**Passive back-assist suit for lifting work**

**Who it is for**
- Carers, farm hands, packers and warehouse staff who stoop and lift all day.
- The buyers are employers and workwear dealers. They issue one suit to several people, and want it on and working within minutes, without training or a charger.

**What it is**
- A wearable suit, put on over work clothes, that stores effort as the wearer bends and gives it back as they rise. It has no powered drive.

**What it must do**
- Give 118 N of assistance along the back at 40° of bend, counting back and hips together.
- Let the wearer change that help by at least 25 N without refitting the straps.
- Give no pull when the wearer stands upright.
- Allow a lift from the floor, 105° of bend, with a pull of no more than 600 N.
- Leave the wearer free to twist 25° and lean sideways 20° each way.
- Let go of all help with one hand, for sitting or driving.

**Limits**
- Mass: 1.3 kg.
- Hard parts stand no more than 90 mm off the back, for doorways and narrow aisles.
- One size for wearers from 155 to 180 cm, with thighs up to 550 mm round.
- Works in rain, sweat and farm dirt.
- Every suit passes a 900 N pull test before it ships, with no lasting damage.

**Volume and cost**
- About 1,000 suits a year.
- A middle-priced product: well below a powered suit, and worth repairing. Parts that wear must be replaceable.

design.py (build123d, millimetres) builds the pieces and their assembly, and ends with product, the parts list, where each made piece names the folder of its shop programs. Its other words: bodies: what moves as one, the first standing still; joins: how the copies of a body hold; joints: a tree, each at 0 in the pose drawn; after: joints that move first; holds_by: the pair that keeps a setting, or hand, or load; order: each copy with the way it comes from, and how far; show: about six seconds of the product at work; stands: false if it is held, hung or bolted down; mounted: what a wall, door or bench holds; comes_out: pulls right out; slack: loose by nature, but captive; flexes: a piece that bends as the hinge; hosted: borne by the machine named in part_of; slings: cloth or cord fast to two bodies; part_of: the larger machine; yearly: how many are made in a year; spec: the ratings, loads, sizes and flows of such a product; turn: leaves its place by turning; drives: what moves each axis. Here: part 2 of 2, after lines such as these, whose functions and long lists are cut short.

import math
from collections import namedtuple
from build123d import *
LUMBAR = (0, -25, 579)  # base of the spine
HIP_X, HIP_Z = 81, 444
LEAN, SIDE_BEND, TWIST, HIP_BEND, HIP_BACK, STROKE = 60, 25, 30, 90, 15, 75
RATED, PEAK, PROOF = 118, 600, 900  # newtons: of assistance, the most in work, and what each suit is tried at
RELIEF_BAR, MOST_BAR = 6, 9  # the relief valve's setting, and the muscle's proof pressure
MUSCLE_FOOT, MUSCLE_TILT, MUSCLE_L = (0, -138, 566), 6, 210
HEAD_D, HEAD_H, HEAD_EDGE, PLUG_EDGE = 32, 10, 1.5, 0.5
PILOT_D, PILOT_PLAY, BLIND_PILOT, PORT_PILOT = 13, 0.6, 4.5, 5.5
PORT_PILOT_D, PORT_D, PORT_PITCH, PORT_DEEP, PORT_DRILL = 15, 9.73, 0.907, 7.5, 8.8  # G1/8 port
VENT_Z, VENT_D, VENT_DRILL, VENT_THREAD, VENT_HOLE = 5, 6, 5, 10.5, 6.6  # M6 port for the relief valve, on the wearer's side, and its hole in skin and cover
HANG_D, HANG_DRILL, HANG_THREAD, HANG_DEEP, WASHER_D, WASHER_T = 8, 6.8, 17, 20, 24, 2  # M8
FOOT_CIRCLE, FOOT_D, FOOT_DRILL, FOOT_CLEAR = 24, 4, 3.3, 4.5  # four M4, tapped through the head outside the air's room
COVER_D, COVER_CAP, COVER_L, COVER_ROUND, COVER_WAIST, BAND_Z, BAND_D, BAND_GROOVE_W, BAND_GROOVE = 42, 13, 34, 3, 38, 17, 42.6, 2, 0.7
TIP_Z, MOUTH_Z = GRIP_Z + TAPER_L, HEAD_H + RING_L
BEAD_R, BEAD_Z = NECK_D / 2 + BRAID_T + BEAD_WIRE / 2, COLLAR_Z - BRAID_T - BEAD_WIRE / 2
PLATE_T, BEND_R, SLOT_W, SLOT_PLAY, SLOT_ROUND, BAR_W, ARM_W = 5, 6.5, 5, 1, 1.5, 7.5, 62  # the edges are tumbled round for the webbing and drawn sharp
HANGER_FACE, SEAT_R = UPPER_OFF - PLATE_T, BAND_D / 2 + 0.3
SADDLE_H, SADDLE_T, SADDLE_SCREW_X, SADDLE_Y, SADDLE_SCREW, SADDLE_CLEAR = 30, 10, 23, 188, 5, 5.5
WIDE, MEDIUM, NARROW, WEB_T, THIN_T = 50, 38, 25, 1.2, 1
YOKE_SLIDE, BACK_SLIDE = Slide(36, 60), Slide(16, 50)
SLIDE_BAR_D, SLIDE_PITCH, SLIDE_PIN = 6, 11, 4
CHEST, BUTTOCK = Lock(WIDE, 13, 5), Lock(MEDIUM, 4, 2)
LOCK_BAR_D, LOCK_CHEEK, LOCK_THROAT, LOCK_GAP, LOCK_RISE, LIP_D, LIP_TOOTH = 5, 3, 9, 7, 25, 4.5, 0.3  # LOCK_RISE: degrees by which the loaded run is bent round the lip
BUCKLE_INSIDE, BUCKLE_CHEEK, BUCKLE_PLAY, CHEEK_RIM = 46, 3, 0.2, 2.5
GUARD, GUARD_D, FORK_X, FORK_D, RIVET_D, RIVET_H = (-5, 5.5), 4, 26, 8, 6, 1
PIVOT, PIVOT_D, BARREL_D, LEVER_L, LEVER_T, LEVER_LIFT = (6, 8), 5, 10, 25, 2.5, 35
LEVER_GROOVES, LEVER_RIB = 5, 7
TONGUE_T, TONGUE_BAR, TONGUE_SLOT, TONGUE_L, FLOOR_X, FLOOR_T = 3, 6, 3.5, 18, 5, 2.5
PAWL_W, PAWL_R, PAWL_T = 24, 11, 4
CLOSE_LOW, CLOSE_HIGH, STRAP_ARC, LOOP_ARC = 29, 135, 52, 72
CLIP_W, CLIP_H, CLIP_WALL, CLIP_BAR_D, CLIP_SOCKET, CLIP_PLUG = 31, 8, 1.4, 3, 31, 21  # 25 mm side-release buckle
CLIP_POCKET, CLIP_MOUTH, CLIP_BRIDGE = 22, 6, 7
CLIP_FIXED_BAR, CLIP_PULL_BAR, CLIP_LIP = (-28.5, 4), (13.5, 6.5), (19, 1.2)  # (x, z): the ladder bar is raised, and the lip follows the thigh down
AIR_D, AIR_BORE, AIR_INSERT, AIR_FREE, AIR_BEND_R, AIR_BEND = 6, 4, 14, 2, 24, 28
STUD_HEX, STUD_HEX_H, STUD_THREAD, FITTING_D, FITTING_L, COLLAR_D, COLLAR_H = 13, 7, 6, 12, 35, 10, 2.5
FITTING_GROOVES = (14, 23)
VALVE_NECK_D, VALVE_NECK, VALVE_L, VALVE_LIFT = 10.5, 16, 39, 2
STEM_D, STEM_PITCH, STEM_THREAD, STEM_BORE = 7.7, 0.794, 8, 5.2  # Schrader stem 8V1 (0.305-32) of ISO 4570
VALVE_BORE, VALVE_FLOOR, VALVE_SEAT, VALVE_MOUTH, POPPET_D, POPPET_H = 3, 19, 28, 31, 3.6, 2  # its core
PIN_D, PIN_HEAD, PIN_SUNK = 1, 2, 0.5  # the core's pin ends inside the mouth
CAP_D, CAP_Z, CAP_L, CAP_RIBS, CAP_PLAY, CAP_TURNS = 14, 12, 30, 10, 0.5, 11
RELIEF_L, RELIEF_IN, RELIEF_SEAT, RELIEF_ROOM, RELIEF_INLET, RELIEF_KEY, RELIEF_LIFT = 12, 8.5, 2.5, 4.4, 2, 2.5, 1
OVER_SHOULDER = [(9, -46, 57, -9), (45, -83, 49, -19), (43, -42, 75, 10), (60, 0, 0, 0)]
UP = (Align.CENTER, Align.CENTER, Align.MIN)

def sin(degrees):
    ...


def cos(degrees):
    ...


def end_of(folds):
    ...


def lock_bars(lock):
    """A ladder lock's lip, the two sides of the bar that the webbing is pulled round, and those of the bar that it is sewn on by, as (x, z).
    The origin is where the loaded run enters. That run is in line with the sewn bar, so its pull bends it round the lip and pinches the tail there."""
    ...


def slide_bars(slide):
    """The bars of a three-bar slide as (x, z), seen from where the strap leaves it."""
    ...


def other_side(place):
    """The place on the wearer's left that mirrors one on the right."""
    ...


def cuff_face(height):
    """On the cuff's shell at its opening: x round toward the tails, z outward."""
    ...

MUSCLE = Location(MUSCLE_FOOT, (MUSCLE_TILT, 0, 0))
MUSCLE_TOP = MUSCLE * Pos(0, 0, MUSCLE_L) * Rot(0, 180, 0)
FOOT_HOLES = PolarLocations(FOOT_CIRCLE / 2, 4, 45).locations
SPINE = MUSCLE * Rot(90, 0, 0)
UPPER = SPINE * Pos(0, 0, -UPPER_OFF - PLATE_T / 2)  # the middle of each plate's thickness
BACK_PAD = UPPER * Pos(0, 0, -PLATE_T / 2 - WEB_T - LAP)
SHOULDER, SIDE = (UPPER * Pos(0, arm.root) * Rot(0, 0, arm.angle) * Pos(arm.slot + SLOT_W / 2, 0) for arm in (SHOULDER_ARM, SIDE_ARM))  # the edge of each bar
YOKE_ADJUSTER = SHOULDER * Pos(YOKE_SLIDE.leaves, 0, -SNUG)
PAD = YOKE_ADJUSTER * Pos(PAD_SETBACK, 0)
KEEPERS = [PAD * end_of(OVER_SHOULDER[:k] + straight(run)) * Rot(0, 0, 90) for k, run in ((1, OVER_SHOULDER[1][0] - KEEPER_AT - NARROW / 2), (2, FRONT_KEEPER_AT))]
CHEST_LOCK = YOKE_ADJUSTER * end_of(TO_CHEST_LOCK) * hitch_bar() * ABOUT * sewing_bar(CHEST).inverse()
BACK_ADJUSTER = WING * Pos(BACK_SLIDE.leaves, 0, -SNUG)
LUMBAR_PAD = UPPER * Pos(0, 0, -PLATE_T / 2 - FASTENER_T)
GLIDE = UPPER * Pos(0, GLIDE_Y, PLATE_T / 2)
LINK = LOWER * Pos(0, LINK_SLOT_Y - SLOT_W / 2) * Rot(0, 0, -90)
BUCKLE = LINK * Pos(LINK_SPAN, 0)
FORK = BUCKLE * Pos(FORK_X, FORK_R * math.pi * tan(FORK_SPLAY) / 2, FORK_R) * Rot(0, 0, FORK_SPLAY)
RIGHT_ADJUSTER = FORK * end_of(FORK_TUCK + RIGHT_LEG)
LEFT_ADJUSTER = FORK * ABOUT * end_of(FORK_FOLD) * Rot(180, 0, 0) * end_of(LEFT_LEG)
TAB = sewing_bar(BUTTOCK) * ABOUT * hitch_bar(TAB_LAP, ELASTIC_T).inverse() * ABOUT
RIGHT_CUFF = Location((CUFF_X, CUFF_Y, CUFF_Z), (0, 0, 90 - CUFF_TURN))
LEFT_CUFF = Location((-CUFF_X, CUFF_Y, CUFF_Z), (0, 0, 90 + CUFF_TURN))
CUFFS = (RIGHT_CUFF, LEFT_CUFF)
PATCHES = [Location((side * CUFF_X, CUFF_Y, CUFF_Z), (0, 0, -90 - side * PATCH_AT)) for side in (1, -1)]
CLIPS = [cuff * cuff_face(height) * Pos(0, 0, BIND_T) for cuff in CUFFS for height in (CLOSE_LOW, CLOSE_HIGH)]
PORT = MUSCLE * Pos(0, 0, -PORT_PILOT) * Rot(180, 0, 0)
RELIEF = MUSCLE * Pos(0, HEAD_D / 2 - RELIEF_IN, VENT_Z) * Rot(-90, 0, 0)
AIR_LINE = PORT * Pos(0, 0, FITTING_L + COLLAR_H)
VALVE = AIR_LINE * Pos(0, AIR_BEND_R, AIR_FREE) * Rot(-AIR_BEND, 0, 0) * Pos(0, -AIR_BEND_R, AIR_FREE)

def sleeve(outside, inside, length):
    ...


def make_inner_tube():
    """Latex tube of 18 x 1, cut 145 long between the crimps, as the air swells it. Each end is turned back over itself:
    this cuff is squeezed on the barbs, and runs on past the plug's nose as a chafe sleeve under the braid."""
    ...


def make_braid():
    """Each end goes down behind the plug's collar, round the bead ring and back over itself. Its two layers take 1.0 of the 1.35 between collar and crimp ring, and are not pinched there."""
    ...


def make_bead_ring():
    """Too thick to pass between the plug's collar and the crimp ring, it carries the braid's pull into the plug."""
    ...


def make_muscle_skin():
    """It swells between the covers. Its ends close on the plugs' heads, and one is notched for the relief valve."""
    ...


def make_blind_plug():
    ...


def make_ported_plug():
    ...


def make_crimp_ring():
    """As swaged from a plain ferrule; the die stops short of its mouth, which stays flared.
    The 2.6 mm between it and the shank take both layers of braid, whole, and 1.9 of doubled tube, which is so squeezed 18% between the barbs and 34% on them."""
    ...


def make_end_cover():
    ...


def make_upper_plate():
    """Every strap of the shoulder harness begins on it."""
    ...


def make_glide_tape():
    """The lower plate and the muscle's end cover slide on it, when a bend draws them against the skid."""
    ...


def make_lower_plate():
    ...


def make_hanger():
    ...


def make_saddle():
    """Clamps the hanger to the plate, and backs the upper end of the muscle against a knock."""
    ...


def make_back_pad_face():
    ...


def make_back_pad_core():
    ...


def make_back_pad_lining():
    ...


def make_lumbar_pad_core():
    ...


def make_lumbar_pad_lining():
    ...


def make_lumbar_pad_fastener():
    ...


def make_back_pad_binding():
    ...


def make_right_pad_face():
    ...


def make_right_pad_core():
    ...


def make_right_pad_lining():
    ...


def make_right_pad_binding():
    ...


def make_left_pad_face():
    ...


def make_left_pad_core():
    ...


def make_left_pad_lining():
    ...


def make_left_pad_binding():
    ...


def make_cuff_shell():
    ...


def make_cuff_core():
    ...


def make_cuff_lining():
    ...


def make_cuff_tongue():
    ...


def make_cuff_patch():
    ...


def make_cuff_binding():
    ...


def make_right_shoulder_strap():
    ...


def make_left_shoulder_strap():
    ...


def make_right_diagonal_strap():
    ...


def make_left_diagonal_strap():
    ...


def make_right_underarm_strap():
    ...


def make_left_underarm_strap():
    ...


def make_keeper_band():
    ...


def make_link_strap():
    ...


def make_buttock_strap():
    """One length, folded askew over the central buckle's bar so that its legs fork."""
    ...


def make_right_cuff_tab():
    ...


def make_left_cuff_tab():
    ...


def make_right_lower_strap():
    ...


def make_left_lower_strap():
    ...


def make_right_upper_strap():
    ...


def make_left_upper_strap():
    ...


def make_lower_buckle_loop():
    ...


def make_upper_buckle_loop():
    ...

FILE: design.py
# ---------------------------------------------------------------- bought hardware
def ladder_lock(lock):
    """Two arched cheeks, a toothed lip with its thumb tab, and two deep bars."""
    (lip, pull, sewn), inside = lock_bars(lock), lock.width + 2
    with BuildPart() as part:
        with BuildSketch(Plane.XZ):
            with Locations(lip, *pull, *sewn):
                Circle((LOCK_BAR_D + WEB_T) / 2)
            make_hull()
        extrude(amount=inside / 2 + LOCK_CHEEK, both=True)
        Box(4 * WIDE, inside, 4 * WIDE, mode=Mode.SUBTRACT)
        with BuildSketch(Plane.XZ):
            for near, far in (pull, sewn):
                SlotCenterPoint(((near[0] + far[0]) / 2, (near[1] + far[1]) / 2), far, LOCK_BAR_D)
            with Locations(lip):
                Circle(LIP_D / 2)
                with PolarLocations(LIP_D / 2, 2, -80, 60):
                    Circle(LIP_TOOTH)
        extrude(amount=inside / 2, both=True)
        with BuildSketch(Plane.XY.offset(lip[1] - LIP_D / 2)) as tab:
            Rectangle(lock.lip, inside, align=(Align.MIN, Align.CENTER))
            fillet(tab.vertices().group_by(Axis.X)[0], lock.lip - 3.5)
        extrude(amount=LIP_D)
    return part.part


def make_ladder_lock():
    return ladder_lock(CHEST)


def make_buttock_adjuster():
    return ladder_lock(BUTTOCK)


def three_bar_slide(slide, pinned=False):
    """`pinned` leaves two holes in place of the first bar."""
    bars, inside = slide_bars(slide), WIDE + 2
    with BuildPart() as part:
        with BuildSketch(Plane.XZ):
            SlotCenterPoint(bars[1], bars[2], SLIDE_BAR_D + 1)
            if pinned:
                with Locations(bars[0]):
                    Circle(SLIDE_PIN / 2, mode=Mode.SUBTRACT)
        extrude(amount=inside / 2 + LOCK_CHEEK, both=True)
        Box(4 * WIDE, inside, 4 * WIDE, mode=Mode.SUBTRACT)
        with BuildSketch(Plane.XZ):
            with Locations(*bars[pinned:]):
                Circle(SLIDE_BAR_D / 2)
        extrude(amount=inside / 2, both=True)
    return part.part


def cross_pin(at, d, length, end_d, end_l):
    with BuildPart() as pin:
        with Locations(Pos(at[0], 0, at[1]) * Rot(90, 0, 0)):
            Cylinder(d / 2, length)
            Cylinder(end_d / 2, length + 2 * end_l)
    return pin.part


def make_back_adjuster():
    return three_bar_slide(BACK_SLIDE)


def make_yoke_adjuster():
    return three_bar_slide(YOKE_SLIDE, pinned=True)


def make_yoke_adjuster_bar():
    return cross_pin(slide_bars(YOKE_SLIDE)[0], SLIDE_BAR_D, WIDE + 2, SLIDE_PIN, LOCK_CHEEK)


def make_central_buckle():
    """The lower half, which stays on the buttock strap: the tongue slides in over its floor, up to a stop."""
    pins, floor = ((GUARD, GUARD_D), (PIVOT, PIVOT_D + BUCKLE_PLAY), ((FORK_X, 0), RIVET_D)), -TONGUE_T / 2 - BUCKLE_PLAY
    with BuildPart() as frame:
        with BuildSketch(Plane.XZ):
            for at, d in (*pins, ((GUARD[0], 0), GUARD_D)):
                with Locations(at):
                    Circle(d / 2 + CHEEK_RIM)
            make_hull()
            for at, d in pins:
                with Locations(at):
                    Circle(d / 2, mode=Mode.SUBTRACT)
        extrude(amount=BUCKLE_INSIDE / 2 + BUCKLE_CHEEK, both=True)
        Box(4 * WIDE, BUCKLE_INSIDE, 4 * WIDE, mode=Mode.SUBTRACT)
        with BuildSketch(Plane.XZ):
            Polygon((FLOOR_X, floor - FLOOR_T), (TONGUE_L + 2, floor - FLOOR_T), (TONGUE_L + 2, TONGUE_T / 2), (TONGUE_L, TONGUE_T / 2), (TONGUE_L, floor), (FLOOR_X + 1, floor), (FLOOR_X, floor - 1), align=None)
        extrude(amount=BUCKLE_INSIDE / 2, both=True)
    return frame.part


def make_buckle_guard_bar():
    return cross_pin(GUARD, GUARD_D, BUCKLE_INSIDE, GUARD_D, BUCKLE_CHEEK)


def make_buckle_fork_pin():
    """The buttock strap's bar, riveted through the cheeks: 90 MPa at the peak pull."""
    return cross_pin((FORK_X, 0), FORK_D, BUCKLE_INSIDE, RIVET_D, BUCKLE_CHEEK + RIVET_H)


def make_buckle_lever():
    """Its spring holds the pawl down in the tongue's window. The pawl's end is round about the pivot, so the pull does not turn it; a finger under the flap does."""
    x, z = PIVOT
    with BuildPart() as lever:
        with BuildSketch(Plane.XZ):
            with Locations(PIVOT):
                Circle(PAWL_R)
            Polygon((x - PAWL_T / 2, z - PAWL_T / 2), (x + PAWL_T, -TONGUE_T / 2 - BUCKLE_PLAY), (x + PAWL_R, -TONGUE_T / 2 - BUCKLE_PLAY), (x + PAWL_R, z), PIVOT, align=None, mode=Mode.INTERSECT)
        extrude(amount=PAWL_W / 2, both=True)
        with BuildSketch(Plane.XZ):
            with Locations(PIVOT):
                Circle(BARREL_D / 2)
                Rectangle(LEVER_L, LEVER_T, align=(Align.MIN, Align.MIN))
            with Locations((x + LEVER_L, z + LEVER_T)):
                Circle(GUARD_D / 2)
        extrude(amount=BUCKLE_INSIDE / 2 - BUCKLE_PLAY, both=True)
        with Locations((x, 0, z + BARREL_D / 2 - BAND_GROOVE)):
            with GridLocations(0, LEVER_RIB, 1, LEVER_GROOVES):  # ribs over the barrel
                Box(2 * BARREL_D, 1, LEVER_T, align=UP, mode=Mode.SUBTRACT)
        add(cross_pin(PIVOT, PIVOT_D, BUCKLE_INSIDE, PIVOT_D, BUCKLE_CHEEK))
    return lever.part


def make_buckle_tongue():
    """The upper half, sewn into the link strap; its bevelled nose lifts the pawl as it is pushed home."""
    with BuildPart() as tongue:
        with BuildSketch():
            with Locations(((TONGUE_L - TONGUE_BAR) / 2, 0)):
                RectangleRounded(TONGUE_L + TONGUE_BAR, BUCKLE_INSIDE - 2 * BUCKLE_PLAY, 2)
        extrude(amount=TONGUE_T / 2, both=True)
        chamfer(tongue.edges().group_by(Axis.X)[-1].sort_by(Axis.Z)[-1], 1)
        with BuildSketch():
            with Locations((TONGUE_SLOT / 2, 0)):
                RectangleRounded(TONGUE_SLOT, MEDIUM + SLOT_PLAY, 1)
        extrude(amount=TONGUE_T, both=True, mode=Mode.SUBTRACT)
        with BuildSketch(Plane.XZ):
            with Locations(PIVOT):
                Circle(PAWL_R + BUCKLE_PLAY)
            with Locations((PIVOT[0] + 1, 0)):
                Rectangle(PAWL_R, 2 * TONGUE_T, align=(Align.MIN, Align.CENTER), mode=Mode.INTERSECT)
        extrude(amount=PAWL_W / 2 + BUCKLE_PLAY, both=True, mode=Mode.SUBTRACT)
    return tongue.part


def make_cuff_buckle_socket():
    with BuildPart() as socket:
        with BuildSketch():
            with Locations((-CLIP_SOCKET / 2, 0)):
                RectangleRounded(CLIP_SOCKET, CLIP_W, 2)
            with Locations(*[(-(CLIP_MOUTH + CLIP_POCKET) / 2, side * (CLIP_W / 2 + 3)) for side in (-1, 1)]):  # bays for finger and thumb
                Circle(8, mode=Mode.SUBTRACT)
        extrude(amount=CLIP_H)
        fillet(socket.edges().group_by(Axis.Z)[-1], 0.8)
        with Locations((-CLIP_POCKET / 2, 0, CLIP_H / 2)):
            Box(CLIP_POCKET, NARROW + 1, CLIP_H - 2 * CLIP_WALL, mode=Mode.SUBTRACT)
        with Locations((-CLIP_MOUTH, 0, CLIP_H / 2)):
            Box(CLIP_POCKET - CLIP_MOUTH - 2, CLIP_W, CLIP_H - 2 * CLIP_WALL, align=(Align.MAX, Align.CENTER, Align.CENTER), mode=Mode.SUBTRACT)
        with Locations((-CLIP_POCKET - 2, 0)):
            Box(CLIP_SOCKET, NARROW + 1, 3 * CLIP_H, align=(Align.MAX, Align.CENTER, Align.CENTER), mode=Mode.SUBTRACT)
        with Locations(Pos(CLIP_FIXED_BAR[0], 0, CLIP_FIXED_BAR[1]) * Rot(90, 0, 0)):
            Cylinder(CLIP_BAR_D / 2, NARROW + 1)
    return socket.part


def make_cuff_buckle_plug():
    """Its cheeks slope down with the thigh. Between them are a raised ladder bar and a lip, both toothed."""
    prong, hook, tip = NARROW / 2, -CLIP_MOUTH - 0.2, 3 - CLIP_POCKET
    with BuildPart() as plug:
        with BuildSketch(Plane.XZ):
            Rectangle(CLIP_BRIDGE, CLIP_H, align=(Align.MIN, Align.MIN))
            with Locations(CLIP_PULL_BAR, CLIP_LIP):
                Circle(CLIP_PLUG - CLIP_LIP[0])
            make_hull()
        extrude(amount=CLIP_W / 2, both=True)
        fillet(plug.edges().filter_by(Axis.Z).group_by(Axis.X)[0], 2)
        with Locations((CLIP_BRIDGE, 0)):
            Box(CLIP_PLUG, NARROW + 1, 3 * CLIP_H, align=(Align.MIN, Align.CENTER, Align.CENTER), mode=Mode.SUBTRACT)
        with BuildSketch(Plane.XZ):
            for bar, first in ((CLIP_PULL_BAR, 80), (CLIP_LIP, 200)):
                with Locations(bar):
                    Circle(CLIP_BAR_D / 2)
                    with PolarLocations(CLIP_BAR_D / 2, 3, first, 105):
                        Circle(LIP_TOOTH)
        extrude(amount=(NARROW + 1) / 2, both=True)
        with BuildSketch(Plane.XY.offset(CLIP_WALL + 0.2)):  # two prongs that hook behind the socket's mouth, and a guide
            Polygon((1, prong - 2.5), (1, prong), (hook, prong), (hook, CLIP_W / 2 - 1), (hook - 6, CLIP_W / 2 - 1.5), (tip, prong - 3), (tip, prong - 5), (hook - 4, prong - 2.5), align=None)
            mirror(about=Plane.XZ)
            with Locations((1, 0)):
                Rectangle(-tip, 4, align=(Align.MAX, Align.CENTER))
        extrude(amount=CLIP_H - 2 * CLIP_WALL - 0.4)
    return plug.part


def make_fitting_stud():
    with BuildPart() as stud:
        with BuildSketch():
            RegularPolygon(STUD_HEX / 2, 6, major_radius=False, rotation=30)
        extrude(amount=STUD_HEX_H)
        Cylinder(PORT_D / 2, STUD_THREAD, align=(Align.CENTER, Align.CENTER, Align.MAX))  # G1/8
        chamfer(stud.edges().group_by(Axis.Z)[0], 0.5)
        Hole(AIR_BORE / 2)
    return stud.part


def make_fitting_body():
    with BuildPart() as body:
        with Locations((0, 0, STUD_HEX_H)):
            Cylinder(FITTING_D / 2, FITTING_L - STUD_HEX_H, align=UP)
        chamfer(body.edges().filter_by(GeomType.CIRCLE), 1)
        with Locations(*[(0, 0, z) for z in FITTING_GROOVES]):
            Torus(FITTING_D / 2 + BAND_GROOVE, 2 * BAND_GROOVE, mode=Mode.SUBTRACT)
        with Locations((0, 0, FITTING_L)):
            Cylinder(COLLAR_D / 2, COLLAR_H, align=UP)  # release collar
        with Locations((0, 0, FITTING_L + COLLAR_H)):
            Hole(AIR_D / 2, AIR_INSERT)
            Hole(AIR_BORE / 2)
    return body.part


def make_air_tube():
    with BuildPart() as tube:
        with BuildSketch(Plane.XY.offset(AIR_FREE)) as section:
            Circle(AIR_D / 2)
            Circle(AIR_BORE / 2, mode=Mode.SUBTRACT)
        extrude(amount=-AIR_FREE - AIR_INSERT)
        bend = Axis((0, AIR_BEND_R, AIR_FREE), (-1, 0, 0))
        revolve(section.sketch, bend, AIR_BEND)
        extrude(section.sketch.rotate(bend, AIR_BEND), AIR_FREE + AIR_INSERT)
    return tube.part


def make_fill_valve():
    """A push-in socket with a Schrader stem, which the chuck of any bicycle pump grips."""
    with BuildPart() as valve:
        Cylinder(COLLAR_D / 2 - 1, COLLAR_H, align=UP)
        with Locations((0, 0, COLLAR_H)):
            Cylinder(VALVE_NECK_D / 2, VALVE_NECK - COLLAR_H, align=UP)
            Cylinder(STEM_D / 2, VALVE_L - COLLAR_H, align=UP)
        chamfer(valve.edges().filter_by(GeomType.CIRCLE).group_by(SortBy.RADIUS)[-1] + valve.edges().group_by(Axis.Z)[-1], 0.5)
        Cylinder(AIR_D / 2, AIR_INSERT, align=UP, mode=Mode.SUBTRACT)
        Hole(VALVE_BORE / 2)
        with Locations((0, 0, VALVE_FLOOR)):
            Cylinder(STEM_BORE / 2, VALVE_SEAT - VALVE_FLOOR, align=UP, mode=Mode.SUBTRACT)
        with Locations((0, 0, VALVE_MOUTH)):
            Cylinder(STEM_BORE / 2, VALVE_L, align=UP, mode=Mode.SUBTRACT)
    return valve.part


def make_valve_poppet():
    """The valve's core. Its spring and the air hold it shut; the pump's chuck opens it, or a fingernail on its pin once the cap is off."""
    with BuildPart() as poppet:
        with Locations((0, 0, VALVE_SEAT - POPPET_H)):
            Cylinder(POPPET_D / 2, POPPET_H, align=UP)
            Cylinder(PIN_D / 2, VALVE_L - PIN_SUNK + POPPET_H - VALVE_SEAT, align=UP)
        with Locations((0, 0, VALVE_L - PIN_SUNK - PIN_D)):
            Cylinder(PIN_HEAD / 2, PIN_D, align=UP)
        with BuildSketch(Plane.XY.offset(VALVE_SEAT - POPPET_H)):  # fins that guide it and end its lift
            Circle(STEM_BORE / 2 - 0.05)
            with GridLocations(STEM_BORE / 2 + 0.6, STEM_BORE / 2 + 0.6, 2, 2):
                Rectangle(STEM_BORE / 2, STEM_BORE / 2, mode=Mode.SUBTRACT)
        extrude(amount=VALVE_FLOOR + VALVE_LIFT + POPPET_H - VALVE_SEAT)
    return poppet.part


def make_valve_cap():
    """It covers the whole stem, and its seal seats on the mouth."""
    with BuildPart() as cap:
        with Locations((0, 0, CAP_Z)):
            Cylinder(CAP_D / 2, CAP_L, align=UP)
        chamfer(cap.edges().filter_by(GeomType.CIRCLE), 1)
        with Locations((0, 0, VALVE_NECK + 2)):
            with PolarLocations(CAP_D / 2 + 0.5, CAP_RIBS):  # flutes to grip it by
                Cylinder(1, CAP_L, align=UP, mode=Mode.SUBTRACT)
        for d, depth in ((VALVE_NECK_D + CAP_PLAY, VALVE_NECK + 1), (STEM_D + CAP_PLAY, VALVE_L - STEM_THREAD), (STEM_D, VALVE_L)):
            Cylinder(d / 2, depth, align=UP, mode=Mode.SUBTRACT)
    return cap.part


def make_relief_valve():
    """A preset cartridge with sealant on its thread. It blows off through its key's socket."""
    with BuildPart() as valve:
        Cylinder(VENT_D / 2, RELIEF_L, align=UP)
        chamfer(valve.edges().filter_by(GeomType.CIRCLE), 0.4)
        Hole(RELIEF_INLET / 2)
        with Locations((0, 0, RELIEF_SEAT)):
            Cylinder(RELIEF_ROOM / 2, RELIEF_IN - RELIEF_SEAT, align=UP, mode=Mode.SUBTRACT)
        with BuildSketch(Plane.XY.offset(RELIEF_IN)):
            RegularPolygon(RELIEF_KEY / 2, 6, major_radius=False)
        extrude(amount=RELIEF_L, mode=Mode.SUBTRACT)
    return valve.part


def make_relief_poppet():
    """Its spring, inside the cartridge, holds it on the seat up to the set pressure."""
    with BuildPart() as poppet:
        with Locations((0, 0, RELIEF_SEAT)):
            Cylinder(RELIEF_INLET / 2 + 0.5, RELIEF_INLET, align=UP)
        with BuildSketch(Plane.XY.offset(RELIEF_SEAT + RELIEF_INLET)):  # fins that guide it and end its lift
            Circle(RELIEF_ROOM / 2 - 0.05)
            with GridLocations(RELIEF_ROOM / 2 + 0.6, RELIEF_ROOM / 2 + 0.6, 2, 2):
                Rectangle(RELIEF_ROOM / 2, RELIEF_ROOM / 2, mode=Mode.SUBTRACT)
        extrude(amount=RELIEF_IN - RELIEF_SEAT - RELIEF_INLET - RELIEF_LIFT)
    return poppet.part


def button_screw(d, length, head_d, head_h, key):
    with BuildPart() as screw:
        with BuildSketch(Plane.XZ):
            with BuildLine():
                Polyline((0.7 * key, head_h), (0, head_h), (0, -length), (d / 2, -length), (d / 2, 0), (head_d / 2, 0), (head_d / 2, 0.4))
                RadiusArc((head_d / 2, 0.4), (0.7 * key, head_h), -0.6 * head_d)
            make_face()
        revolve(axis=Axis.Z)
        with BuildSketch(Plane.XY.offset(head_h)):
            RegularPolygon(key / 2, 6, major_radius=False)
        extrude(amount=-0.6 * head_h, mode=Mode.SUBTRACT)
    return screw.part


def make_hanger_screw():
    return button_screw(HANG_D, 16, 14, 4.4, 5)


def make_saddle_screw():
    return button_screw(SADDLE_SCREW, SADDLE_T + 2 * PLATE_T, 9.5, 2.75, 3)


def make_foot_screw():
    return button_screw(FOOT_D, 12, 7.6, 2.2, 2.5)


def make_hanger_washer():
    return sleeve(WASHER_D, 8.4, WASHER_T)


if __name__ == "__main__":
    ends = (MUSCLE, MUSCLE_TOP)
    saddle = SPINE * Pos(0, SADDLE_Y, -HANGER_FACE)
    assembly = Compound(children=[
        MUSCLE * make_inner_tube(),  # Inner tube-1
        MUSCLE * make_braid(),  # Braid-1
        MUSCLE * make_muscle_skin(),  # Muscle skin-1
        MUSCLE * make_ported_plug(),  # Ported plug-1
        MUSCLE_TOP * make_blind_plug(),  # Blind plug-1
        *[end * Pos(0, 0, BEAD_Z) * make_bead_ring() for end in ends],  # Bead ring
        *[end * Pos(0, 0, HEAD_H) * make_crimp_ring() for end in ends],  # Crimp ring
        *[end * make_end_cover() for end in ends],  # End cover
        UPPER * make_upper_plate(),  # Upper plate-1
        GLIDE * make_glide_tape(),  # Glide tape-1
        MUSCLE * Pos(0, 0, MUSCLE_L) * make_hanger(),  # Hanger-1
        saddle * make_saddle(),  # Saddle-1
        *[saddle * Pos(side * SADDLE_SCREW_X, 0, SADDLE_T) * make_saddle_screw() for side in (1, -1)],  # Saddle screw
        MUSCLE * Pos(0, 0, MUSCLE_L + PLATE_T) * make_hanger_washer(),  # Hanger washer-1
        MUSCLE * Pos(0, 0, MUSCLE_L + PLATE_T + WASHER_T) * make_hanger_screw(),  # Hanger screw-1
        MUSCLE * make_lower_plate(),  # Lower plate-1
        *[MUSCLE * hole * Pos(0, 0, -PLATE_T) * Rot(180, 0, 0) * make_foot_screw() for hole in FOOT_HOLES],  # Foot screw
        PORT * make_fitting_stud(),  # Fitting stud-1
        PORT * make_fitting_body(),  # Fitting body-1
        AIR_LINE * make_air_tube(),  # Air tube-1
        VALVE * make_fill_valve(),  # Fill valve-1
        VALVE * make_valve_poppet(),  # Valve poppet-1
        VALVE * make_valve_cap(),  # Valve cap-1
        RELIEF * make_relief_valve(),  # Relief valve-1
        RELIEF * make_relief_poppet(),  # Relief poppet-1

        BACK_PAD * make_back_pad_face(),  # Back pad face-1
        BACK_PAD * make_back_pad_core(),  # Back pad core-1
        BACK_PAD * make_back_pad_lining(),  # Back pad lining-1
        BACK_PAD * make_back_pad_binding(),  # Back pad binding-1
        LUMBAR_PAD * make_lumbar_pad_core(),  # Lumbar pad core-1
        LUMBAR_PAD * make_lumbar_pad_lining(),  # Lumbar pad lining-1
        LUMBAR_PAD * make_lumbar_pad_fastener(),  # Lumbar pad fastener-1
        PAD * make_right_pad_face(),  # Right pad face-1
        PAD * make_right_pad_core(),  # Right pad core-1
        PAD * make_right_pad_lining(),  # Right pad lining-1
        PAD * make_right_pad_binding(),  # Right pad binding-1
        other_side(PAD) * make_left_pad_face(),  # Left pad face-1
        other_side(PAD) * make_left_pad_core(),  # Left pad core-1
        other_side(PAD) * make_left_pad_lining(),  # Left pad lining-1
        other_side(PAD) * make_left_pad_binding(),  # Left pad binding-1
        *[place * make_keeper_band() for keeper in KEEPERS for place in (keeper, other_side(keeper))],  # Keeper band
        YOKE_ADJUSTER * make_right_shoulder_strap(),  # Right shoulder strap-1
        other_side(YOKE_ADJUSTER) * make_left_shoulder_strap(),  # Left shoulder strap-1
        SIDE * make_right_diagonal_strap(),  # Right diagonal strap-1
        other_side(SIDE) * make_left_diagonal_strap(),  # Left diagonal strap-1
        BACK_ADJUSTER * make_right_underarm_strap(),  # Right underarm strap-1
        other_side(BACK_ADJUSTER) * make_left_underarm_strap(),  # Left underarm strap-1
        *[place * make_ladder_lock() for place in (CHEST_LOCK, other_side(CHEST_LOCK))],  # Ladder lock
        *[place * make_back_adjuster() for place in (BACK_ADJUSTER, other_side(BACK_ADJUSTER))],  # Back adjuster
        *[place * make_yoke_adjuster() for place in (YOKE_ADJUSTER, other_side(YOKE_ADJUSTER))],  # Yoke adjuster
        *[place * make_yoke_adjuster_bar() for place in (YOKE_ADJUSTER, other_side(YOKE_ADJUSTER))],  # Yoke adjuster bar
        LINK * make_link_strap(),  # Link strap-1
        BUCKLE * make_central_buckle(),  # Central buckle-1
        BUCKLE * make_buckle_guard_bar(),  # Buckle guard bar-1
        BUCKLE * make_buckle_fork_pin(),  # Buckle fork pin-1
        BUCKLE * make_buckle_lever(),  # Buckle lever-1
        BUCKLE * make_buckle_tongue(),  # Buckle tongue-1
        FORK * make_buttock_strap(),  # Buttock strap-1
        *[place * make_buttock_adjuster() for place in (RIGHT_ADJUSTER, LEFT_ADJUSTER)],  # Buttock adjuster
        RIGHT_ADJUSTER * TAB * make_right_cuff_tab(),  # Right cuff tab-1
        LEFT_ADJUSTER * TAB * make_left_cuff_tab(),  # Left cuff tab-1
        *[cuff * make_cuff_shell() for cuff in CUFFS],  # Cuff shell
        *[cuff * make_cuff_core() for cuff in CUFFS],  # Cuff core
        *[cuff * make_cuff_lining() for cuff in CUFFS],  # Cuff lining
        *[cuff * make_cuff_binding() for cuff in CUFFS],  # Cuff binding
        *[cuff * make_cuff_tongue() for cuff in CUFFS],  # Cuff tongue
        *[place * make_cuff_patch() for place in PATCHES],  # Cuff patch
        RIGHT_CUFF * cuff_face(CLOSE_LOW) * make_right_lower_strap(),  # Right lower strap-1
        LEFT_CUFF * cuff_face(CLOSE_LOW) * make_left_lower_strap(),  # Left lower strap-1
        RIGHT_CUFF * cuff_face(CLOSE_HIGH) * make_right_upper_strap(),  # Right upper strap-1
        LEFT_CUFF * cuff_face(CLOSE_HIGH) * make_left_upper_strap(),  # Left upper strap-1
        *[cuff * cuff_face(CLOSE_LOW) * make_lower_buckle_loop() for cuff in CUFFS],  # Lower buckle loop
        *[cuff * cuff_face(CLOSE_HIGH) * make_upper_buckle_loop() for cuff in CUFFS],  # Upper buckle loop
        *[place * make_cuff_buckle_socket() for place in CLIPS],  # Cuff buckle socket
        *[place * make_cuff_buckle_plug() for place in CLIPS],  # Cuff buckle plug
    ])


def made(name, material, finish, **more):
    return {name: {"folder": name.lower().replace(" ", "_"), "material": material, "finish": finish, **more}}


def bought(name, what, material, finish, grams, **more):
    return {name: {"bought": what, "material": material, "finish": finish, "grams": grams, **more}}


def thread(d, pitch, start, end, male=False):
    return {"male": male, "d": d, "pitch": pitch, "from": start, "to": end}


def point(place):
    return [round(v, 2) for v in place.position]


SIDES = ("Right", "Left")
WEBBING, CLOTH, TAPE = "#1e1e21 fabric", "#101012 fabric", "binding tape 20 mm, polyester, black"
FILLER, SAFETY = "Schrader fill valve 8V1 with push-in socket for 6 mm tube, nickel-plated brass, 10 bar", f"cartridge relief valve M6, preset to open at {RELIEF_BAR} bar"
RELEASE, YOKE = "lever release buckle 38 mm, black aluminium and stainless steel, 3 kN", "three-bar slide 50 mm, black aluminium, bright front bar, 1.5 kN"
CLIP = "contoured side-release buckle 25 mm, aluminium, with raised and toothed ladder bar, holds 0.8 kN"
STRAPS = ["Keeper band", "Link strap", "Buttock strap", "Lower buckle loop", "Upper buckle loop",
          *[f"{side} {strap}" for side in SIDES for strap in ("shoulder strap", "diagonal strap", "underarm strap", "lower strap", "upper strap")]]
pieces = {
    **bought("Inner tube", "natural latex tube 18 x 1 mm, by the metre", "rubber NR", "#b9854a rubber", 11),
    **bought("Braid", "braided sleeving 18 to 38 mm, polyester monofilament 0.25 mm", "fabric", "black fabric", 8, flexible=True),
    **made("Bead ring", "stainless steel 304", "stainless steel"),
    **bought("Muscle skin", "tubular rib knit 40 mm, four-way stretch polyester, by the metre", "fabric", "#26292a fabric", 14, flexible=True),
    **made("Ported plug", "aluminium 6061-T6", "aluminium"),
    **made("Blind plug", "aluminium 6061-T6", "aluminium"),
    **made("Crimp ring", "aluminium 3003-H14", "aluminium", set=True),
    **made("End cover", "rubber EPDM", "#2c2d30 rubber"),
    **made("Upper plate", "aluminium 5052-H32", "aluminium"),
    **bought("Glide tape", "self-adhesive nylon glide tape 38 x 0.5 mm, by the metre", "PA6", "light grey plastic", 1),
    **made("Lower plate", "aluminium 5052-H32", "aluminium"),
    **made("Hanger", "aluminium 5052-H32", "#3a3b3f anodised"),
    **made("Saddle", "aluminium 6061-T6", "#232428 anodised"),
    "Saddle screw": {"bought": "ISO7380 M5x20", "material": "stainless steel 304", "finish": "blackened steel"},
    "Hanger screw": {"bought": "ISO7380 M8x16", "material": "stainless steel 304", "finish": "blackened steel"},
    "Hanger washer": {"bought": "ISO7093 M8", "material": "stainless steel 304", "finish": "blackened steel"},
    "Foot screw": {"bought": "ISO7380 M4x12", "material": "stainless steel 304", "finish": "stainless steel"},
    **bought("Fitting stud", "push-in pneumatic fitting G1/8, 6 mm tube, long, 10 bar", "brass", "nickel", 11, threads=[thread(PORT_D, PORT_PITCH, [0, 0, 0], [0, 0, -STUD_THREAD], True)]),
    **bought("Fitting body", "push-in pneumatic fitting G1/8, 6 mm tube, long, 10 bar", "pom", "dark grey plastic", 4),
    **bought("Air tube", "air tube 6 x 4 mm, polyurethane, 10 bar", "TPU", "black plastic", 1, tube=AIR_D),
    **bought("Fill valve", FILLER, "brass", "nickel", 12, threads=[thread(STEM_D, STEM_PITCH, [0, 0, VALVE_L - STEM_THREAD], [0, 0, VALVE_L], True)]),
    **bought("Valve poppet", FILLER, "brass", "nickel", 0.5),
    **bought("Valve cap", "long fluted valve cap 8V1, with seal", "pom", "dark grey plastic", 4, threads=[thread(STEM_D, STEM_PITCH, [0, 0, VALVE_L - STEM_THREAD], [0, 0, VALVE_L])]),
    **bought("Relief valve", SAFETY, "stainless steel 304", "stainless steel", 1.5, threads=[thread(VENT_D, 1, [0, 0, RELIEF_IN], [0, 0, 0], True)]),
    **bought("Relief poppet", SAFETY, "stainless steel 304", "stainless steel", 0.2),
    **{name: piece for pad in ("Back pad", "Right pad", "Left pad") for name, piece in {
        **made(f"{pad} face", "fabric", CLOTH), **made(f"{pad} core", "foam", "dark grey foam"), **made(f"{pad} lining", "fabric", CLOTH),
        **bought(f"{pad} binding", TAPE, "fabric", CLOTH, 7)}.items()},
    **made("Lumbar pad core", "foam", "light grey foam"), **made("Lumbar pad lining", "fabric", "light grey fabric"),
    **bought("Lumbar pad fastener", "self-adhesive hook-and-loop tape, both halves", "fabric", "white fabric", 1),
    **made("Cuff shell", "fabric", CLOTH), **made("Cuff core", "foam", "dark grey foam"), **made("Cuff lining", "fabric", CLOTH),
    **made("Cuff tongue", "fabric", CLOTH), **made("Cuff patch", "fabric", CLOTH), **bought("Cuff binding", TAPE, "fabric", CLOTH, 10),
    **{name: made(name, "fabric", WEBBING, flexible=True)[name] for name in STRAPS},
    # The tabs are heavy woven elastic, polyester on latex, 38 x 2.3: 144 N stretch it by 100%, its weave stops it at 140%, and it breaks at 2 kN. It is listed as fabric
    **made("Right cuff tab", "fabric", CLOTH, flexible=True), **made("Left cuff tab", "fabric", CLOTH, flexible=True),
    **bought("Ladder lock", "heavy ladder lock 50 mm, acetal, black, 0.9 kN", "pom", "black plastic", 13),  # its 10 x 5 bars see 24 MPa at the peak pull
    **bought("Back adjuster", "three-bar slide 50 mm, black aluminium, 1.5 kN", "aluminium", "#232428 anodised", 15),
    **bought("Yoke adjuster", YOKE, "aluminium", "#232428 anodised", 11),
    **bought("Yoke adjuster bar", YOKE, "aluminium", "aluminium", 4),
    **bought("Buttock adjuster", "ladder adjuster 38 mm, aluminium, 2 kN", "aluminium", "aluminium", 13),
    **bought("Central buckle", RELEASE, "aluminium", "#232428 anodised", 14),
    **bought("Buckle guard bar", RELEASE, "stainless steel 304", "stainless steel", 5),
    **bought("Buckle fork pin", RELEASE, "stainless steel 304", "stainless steel", 20),
    **bought("Buckle lever", RELEASE, "aluminium", "#232428 anodised", 19),
    **bought("Buckle tongue", RELEASE, "stainless steel 304", "stainless steel", 20),
    **bought("Cuff buckle socket", CLIP, "aluminium", "aluminium", 7.5),
    **bought("Cuff buckle plug", CLIP, "aluminium", "aluminium", 9.5),
}
pieces["Ported plug"]["threads"] = [thread(PORT_D, PORT_PITCH, [0, 0, -PORT_PILOT], [0, 0, PORT_DEEP - PORT_PILOT]), thread(VENT_D, 1, [0, HEAD_D / 2, VENT_Z], [0, HEAD_D / 2 - VENT_THREAD, VENT_Z])]

PAD_LAYERS = ("face", "core", "lining", "binding")
CUFF_LAYERS = ("shell", "core", "lining", "binding", "tongue", "patch")
FOOT_SCREWS = [f"Foot screw-{n + 1}" for n in range(len(FOOT_HOLES))]
SLEEVES = ["Inner tube-1", "Braid-1", "Muscle skin-1"]
LUMBAR_LAYERS = [f"Lumbar pad {layer}-1" for layer in ("fastener", "core", "lining")]
KEEPER_BANDS = [f"Keeper band-{n + 1}" for n in range(2 * len(KEEPERS))]
BUCKLE_BODY = ["Central buckle-1", "Buckle guard bar-1", "Buckle fork pin-1"]


def cuff_copies(n, side):
    return [*[f"Cuff {layer}-{n}" for layer in CUFF_LAYERS], f"{side} lower strap-1", f"{side} upper strap-1", f"Lower buckle loop-{n}", f"Upper buckle loop-{n}",
            *[f"Cuff buckle {half}-{k}" for half in ("socket", "plug") for k in (2 * n - 1, 2 * n)]]


def stitched(*layers):
    return [[a, b, "sew"] for a, b in zip(layers, layers[1:])]


def side_joins(n, side):
    # The tongue is sewn along one side of the cuff's opening only. A lock is sewn on by a loop round its bar,
    # and a tie is such a loop or a strap threaded through an adjuster, not a knot
    # Each shoulder pad is sewn to the back pad, and its strap runs free under two keepers, so the yoke slide takes in 90 mm and lets out 60.
    # The back slide takes in 12 mm, as far as the diagonal strap's seam, and lets out 54, as far as the hem.
    pad, cuff = [f"{side} pad {layer}-1" for layer in PAD_LAYERS], [f"Cuff {layer}-{n}" for layer in CUFF_LAYERS]
    shoulder, diagonal, underarm = (f"{side} {strap} strap-1" for strap in ("shoulder", "diagonal", "underarm"))
    return [[pad[0], pad[1], "glue"], [pad[1], pad[2], "glue"], *stitched(pad[2], pad[3], pad[0], "Back pad binding-1"), *stitched(f"Keeper band-{n}", pad[3], f"Keeper band-{n + 2}"),
            *stitched(shoulder, f"Ladder lock-{n}"), [shoulder, f"Yoke adjuster-{n}", "tie"], [shoulder, "Upper plate-1", "tie"], *stitched("Back pad face-1", diagonal, underarm),
            [underarm, f"Back adjuster-{n}", "tie"], [underarm, "Upper plate-1", "tie"], ["Buttock strap-1", f"Buttock adjuster-{n}", "tie"],
            *stitched(*cuff[:5]), *stitched(cuff[3], cuff[0], cuff[5], f"{side} cuff tab-1"), *[[cuff[0], strap, "sew"] for strap in cuff_copies(n, side)[6:10]],
            *[[f"{side} {level} strap-1", f"Cuff buckle plug-{k}", "tie"] for level, k in (("lower", 2 * n - 1), ("upper", 2 * n))]]


def put(copies, way, travel):
    return {"put": copies if isinstance(copies, list) else [copies], "from": [round(v, 5) for v in way], "travel": travel}


def by_hand(*copies, how="threaded"):
    return [{"put": [copy], "in_place": how} for copy in copies]


def out_of(place):
    return Plane(place).z_dir


def pose(lean, stretch, link, hips, seconds):
    return {"move": {"lumbar.lean": lean, "stretch": stretch, "link": link, "right hip": hips, "left hip": hips}, "seconds": seconds}


ALONG, OUTWARD = out_of(MUSCLE), out_of(SPINE)
CROWN = (out_of(PAD) + out_of(PAD * end_of(OVER_SHOULDER)) + out_of(PAD * end_of(OVER_SHOULDER[:2])) * 0.1).normalized()  # the way that a shoulder pad lifts off


def pad_steps(side, way):
    return [{"group": f"{side} pad", "steps": [{"put": [f"{side} pad lining-1"]}, put(f"{side} pad core-1", way, 200), put(f"{side} pad face-1", way, 200), *by_hand(f"{side} pad binding-1", how="wound")]}]


def cuff_steps(n, side):
    clips = [put([f"Cuff buckle socket-{k}", f"Cuff buckle plug-{k}"], out_of(CLIPS[k - 1]), 40) for k in (2 * n - 1, 2 * n)]
    return [{"group": f"{side} cuff", "steps": [{"put": [f"Cuff shell-{n}"]}, put(f"Cuff core-{n}", (0, 0, 1), 200), put(f"Cuff lining-{n}", (0, 0, 1), 200), *by_hand(f"Cuff binding-{n}", how="wound"),
                                                put(f"Cuff tongue-{n}", (0, 0, 1), 200), put(f"Cuff patch-{n}", (0, -1, 0), 40), *clips, *by_hand(*cuff_copies(n, side)[6:10])]},
            put(f"@{side} cuff", (0, 1, 0), 200)]


# The harness is threaded on the bare plates, and the muscle is screwed in afterwards with thread locker: it comes out again by its five screws.
# The muscle is made up slack, 18 mm across: the braid goes over the tube, and both crimp rings over the braid. At each end the plug is pushed in, the bead ring is closed
# on the braid behind the collar, the braid is folded back and taped down, and the crimp ring is drawn up to the plug's head and swaged.
order = [
    {"put": ["Upper plate-1"]}, put("Glide tape-1", OUTWARD, 20), *by_hand("Right diagonal strap-1", "Left diagonal strap-1"),
    *pad_steps("Back", OUTWARD), put("@Back pad", -OUTWARD, 40),
    *pad_steps("Right", CROWN), put("@Right pad", -CROWN, 120), *pad_steps("Left", (-CROWN.X, CROWN.Y, CROWN.Z)), put("@Left pad", (CROWN.X, -CROWN.Y, -CROWN.Z), 120),
    *by_hand(*KEEPER_BANDS), *[put([f"Yoke adjuster-{n}", f"Yoke adjuster bar-{n}"], OUTWARD, 40) for n in (1, 2)],
    put("Ladder lock-1", (0, 1, 0), 40), put("Ladder lock-2", (0, 1, 0), 40), *by_hand("Right shoulder strap-1", "Left shoulder strap-1"),
    put("Hanger-1", OUTWARD, 60), put("Saddle-1", OUTWARD, 60), put(["Saddle screw-1", "Saddle screw-2"], OUTWARD, 30),
    {"group": "muscle", "steps": [{"put": ["Inner tube-1"]}, *by_hand("Braid-1"), put("Crimp ring-1", -ALONG, 45), put("Crimp ring-2", ALONG, 45), put("Ported plug-1", -ALONG, 40), put("Blind plug-1", ALONG, 40),
                                  *by_hand("Bead ring-1", "Bead ring-2", how="opened"), *by_hand("Muscle skin-1"), put("End cover-1", -ALONG, 50), put("End cover-2", ALONG, 50),
                                  put(["Relief valve-1", "Relief poppet-1"], out_of(RELIEF), 20), put(["Fitting stud-1", "Fitting body-1"], -ALONG, 20)]},
    put("@muscle", -ALONG, 120), put("Hanger washer-1", ALONG, 20), put("Hanger screw-1", ALONG, 30),
    {"group": "lower harness", "steps": [{"put": ["Lower plate-1"]}, put("Buckle tongue-1", OUTWARD, 40), *by_hand("Link strap-1")]},
    put("@lower harness", -ALONG, 70), put(FOOT_SCREWS, -ALONG, 20), put("Air tube-1", -ALONG, 30), put(["Fill valve-1", "Valve poppet-1"], out_of(VALVE), 30), put("Valve cap-1", out_of(VALVE), 40),
    put("Back adjuster-1", OUTWARD, 40), put("Back adjuster-2", OUTWARD, 40), *by_hand("Right underarm strap-1", "Left underarm strap-1"),
    *[put(layer, -OUTWARD, 30) for layer in LUMBAR_LAYERS], put([*BUCKLE_BODY, "Buckle lever-1"], -ALONG, 40),
    put("Buttock adjuster-1", OUTWARD, 40), put("Buttock adjuster-2", OUTWARD, 40), *by_hand("Buttock strap-1", "Right cuff tab-1", "Left cuff tab-1"),
    *cuff_steps(1, "Right"), *cuff_steps(2, "Left"),
]

product = {
    "name": "Back-assist suit with one air muscle",
    "yearly": 1000,
    "part_of": "wearer's body",
    "stands": False,
    "mounted": ["Buttock adjuster-1", "Buttock adjuster-2"],
    "pieces": pieces,
    "bodies": {  # locks and buckles are drawn set and shut; to put the suit on, the cuffs are unclipped and the straps let out
        "pelvis": ["Buttock adjuster-1", "Buttock adjuster-2"],
        "trunk": ["Upper plate-1", "Glide tape-1", "Hanger-1", "Saddle-1", "Saddle screw-1", "Saddle screw-2", "Hanger washer-1", "Hanger screw-1", "Blind plug-1", "End cover-2", "Crimp ring-2", "Bead ring-2", *SLEEVES,
                  *[f"{pad} pad {layer}-1" for pad in ("Back", *SIDES) for layer in PAD_LAYERS], *KEEPER_BANDS, "Ladder lock-1", "Ladder lock-2",
                  "Yoke adjuster-1", "Yoke adjuster-2", "Yoke adjuster bar-1", "Yoke adjuster bar-2", "Back adjuster-1", "Back adjuster-2", *LUMBAR_LAYERS,
                  *[f"{side} {strap} strap-1" for side in SIDES for strap in ("shoulder", "diagonal", "underarm")]],
        "lower anchor": ["Lower plate-1", *FOOT_SCREWS, "Ported plug-1", "End cover-1", "Crimp ring-1", "Bead ring-1", "Relief valve-1", "Fitting stud-1", "Fitting body-1", "Air tube-1", "Fill valve-1"],
        "link": ["Link strap-1", "Buckle tongue-1"],
        "buckle": [*BUCKLE_BODY, "Buttock strap-1"],
        "lever": ["Buckle lever-1"],
        "poppet": ["Valve poppet-1"],
        "cap": ["Valve cap-1"],
        "relief poppet": ["Relief poppet-1"],
        "right thigh": [*cuff_copies(1, "Right"), "Right cuff tab-1"],
        "left thigh": [*cuff_copies(2, "Left"), "Left cuff tab-1"],
    },
    "joins": [
        # Each ring is one crimp through the folded braid and the tube's cuff; between the rings the sleeves are free to slide on each other
        ["Crimp ring-1", "Braid-1", "crimp"], ["Crimp ring-2", "Braid-1", "crimp"], ["Bead ring-1", "Braid-1", "crimp"], ["Bead ring-2", "Braid-1", "crimp"],
        ["Braid-1", "Inner tube-1", "crimp"], ["Inner tube-1", "Ported plug-1", "crimp"], ["Inner tube-1", "Blind plug-1", "crimp"],
        ["Muscle skin-1", "Ported plug-1", "glue"], ["Muscle skin-1", "Blind plug-1", "glue"],  # contact cement, and the cover's cap squeezes it there
        ["End cover-1", "Muscle skin-1", "press"], ["End cover-2", "Muscle skin-1", "press"],  # stretched on
        ["Air tube-1", "Fitting body-1", "press"], ["Air tube-1", "Fill valve-1", "press"],  # held by push-in collets, which let go by their collars
        ["Link strap-1", "Buckle tongue-1", "tie"],  # a sewn loop
        ["Upper plate-1", "Glide tape-1", "glue"],  # by the tape's own adhesive back
        *[[a, b, "glue"] for a, b in zip(["Upper plate-1", *LUMBAR_LAYERS], LUMBAR_LAYERS)],
        *stitched(*[f"Back pad {layer}-1" for layer in PAD_LAYERS], "Back pad face-1"), *side_joins(1, "Right"), *side_joins(2, "Left"),
    ],
    "joints": [
        # Spine and hips are the wearer's: the wearer's muscles move and hold them and end their ranges, and the webbing only follows
        {"name": "lumbar", "type": "ball", "on": "pelvis", "moves": "trunk", "at": LUMBAR, "axis": [0, 0, 1],
         "range": {"lean": [0, LEAN], "tilt": [-SIDE_BEND, SIDE_BEND], "turn": [-TWIST, TWIST]}, "hosted": True, "holds_by": "load"},
        *[{"name": f"{side.lower()} hip", "type": "hinge", "on": "pelvis", "moves": f"{side.lower()} thigh", "at": [x, 0, HIP_Z], "axis": [1, 0, 0], "range": [-HIP_BACK, HIP_BEND], "hosted": True, "holds_by": "load"}
          for side, x in zip(SIDES, (HIP_X, -HIP_X))],
        # Its stop is the braid, whose strands, 260 long between the crimps, close up at 24 degrees. At 1500 N they see 170 MPa, and the lower plate's bend begins to yield.
        {"name": "stretch", "type": "slide", "on": "trunk", "moves": "lower anchor", "at": point(MUSCLE * Pos(0, 0, MUSCLE_L / 2)), "axis": [0, sin(MUSCLE_TILT), -cos(MUSCLE_TILT)],
         "range": [0, STROKE], "flexes": "Inner tube-1", "holds_by": "load", "after": {"lumbar.lean": LEAN / 2}},
        {"name": "cap", "type": "screw", "on": "lower anchor", "moves": "cap", "at": point(VALVE), "axis": list(out_of(VALVE)), "pitch": STEM_PITCH, "range": [0, 360 * CAP_TURNS], "comes_out": True},
        {"name": "valve", "type": "slide", "on": "lower anchor", "moves": "poppet", "at": point(VALVE * Pos(0, 0, VALVE_SEAT)), "axis": list(-Plane(VALVE).z_dir), "range": [0, VALVE_LIFT],
         "after": {"cap": 360 * CAP_TURNS}, "holds_by": "load"},
        {"name": "relief", "type": "slide", "on": "lower anchor", "moves": "relief poppet", "at": point(RELIEF * Pos(0, 0, RELIEF_SEAT)), "axis": list(out_of(RELIEF)), "range": [0, RELIEF_LIFT], "holds_by": "load"},
        {"name": "link", "type": "hinge", "on": "lower anchor", "moves": "link", "at": point(LINK), "axis": [1, 0, 0], "slack": True, "holds_by": "load"},
        {"name": "release", "type": "slide", "on": "link", "moves": "buckle", "at": point(BUCKLE), "axis": list(-ALONG), "range": [0, 2 * TONGUE_L], "comes_out": True, "after": {"lever": LEVER_LIFT}, "holds_by": "hand"},
        {"name": "lever", "type": "hinge", "on": "buckle", "moves": "lever", "at": point(BUCKLE * Pos(PIVOT[0], 0, PIVOT[1])), "axis": [-1, 0, 0], "range": [0, LEVER_LIFT], "holds_by": "hand"},
    ],
    # The only supply is air, from any bicycle pump with a gauge, which is taken off after filling: there are no cells, wires or boards.
    # Filled upright to 1.2 bar, the most for use, the muscle has the drawn length: 163 mm of it are free, the braid lies at 52 degrees, and it holds 132 cm3.
    #   stretched by    20    40    50    60    65    70    75 mm
    #   air            124   107    94    78    69    59    49 cm3
    #   pressure       1.4   1.7   2.1   2.7   3.2   4.0   5.0 bar
    #   pull            55   170   270   450   590   800  1150 N
    # So the relief valve stays shut over the whole stroke, and only guards against the pump.
    # Each degree that spine and hips bend takes 1.9 mm. The elastic cuff tabs lie in series with the muscle: their four runs, 173 mm free, give 30 mm for each 100 N, up to 242 mm.
    #   bent by              20    40    60    80   105   125 degrees
    #   filled to 0.6 bar    30   105   195   300   440   555 N
    #   filled to 1.2 bar    60   135   225   330   465   575 N
    #   muscle at 1.2 bar    20    35    46    54    61    65 mm
    # A lift from the floor thus reaches neither the braid's stop nor the weave's. Letting out the buttock adjusters by 30 mm takes 85 N off a deep bend; to sit, the wearer opens the central buckle.
    # No controller moves it: it is an air spring that the wearer stretches, at the wearer's speed, and its peak is the most that the tabs pass on in a lift
    "drives": [{"joint": "stretch", "by": ["Inner tube-1", "Ported plug-1"], "rated": RATED, "peak": PEAK, "speed": 70}],
    "slings": [["Link strap-1", "lower anchor", "link"], ["Buttock strap-1", "buckle", "pelvis"],
               *[[name, "trunk", "lower anchor"] for name in SLEEVES],  # they grow longer and thinner, and do not fold
               *[[f"{side} cuff tab-1", "pelvis", f"{side.lower()} thigh"] for side in SIDES]],  # they stretch as the hips bend
    "order": order,
    "show": [{"move": {"cap": 360 * CAP_TURNS}, "seconds": 0.5}, {"move": {"valve": VALVE_LIFT}, "seconds": 0.2}, {"move": {"valve": 0}, "seconds": 0.2}, {"move": {"cap": 0}, "seconds": 0.4},
             pose(24, 46, 30, 36, 1.1), pose(0, 0, 0, 0, 0.9), pose(32, 61, 42, 70, 1.4), pose(0, 0, 0, 0, 1.2),
             {"move": {"lumbar.turn": TWIST / 2, "lumbar.tilt": SIDE_BEND / 3}, "seconds": 0.5}, {"move": {"lumbar.turn": 0, "lumbar.tilt": 0}, "seconds": 0.5}],
    "spec": {
        "grams": 1300,
        "mates": [["Ported plug-1", "G1/8"], ["Fill valve-1", "0.305-32"]],
        "loads": [{"on": "Lower plate-1", "newtons": PROOF, "way": list(-ALONG), "at": point(LINK)}, {"on": "Hanger-1", "newtons": PROOF, "way": list(-ALONG), "at": point(MUSCLE_TOP)}, {"in": "Ported plug-1", "bar": MOST_BAR}],
        "flows": [{"of": "air", "bar": MOST_BAR, "in": point(VALVE * Pos(1.5, 0, VALVE_L - 4)), "out": point(MUSCLE * Pos(0, 0, TIP_Z - 1)), "open": {"valve": VALVE_LIFT}, "shut": {"valve": 0}, "bore": 0.6},
                  {"of": "air", "bar": RELIEF_BAR, "in": point(MUSCLE * Pos(0, 0, MUSCLE_L / 2)), "out": point(RELIEF * Pos(0, 0, RELIEF_L - 1)), "open": {"relief": RELIEF_LIFT}, "shut": {"relief": 0}, "bore": 0.6}],
    },
}
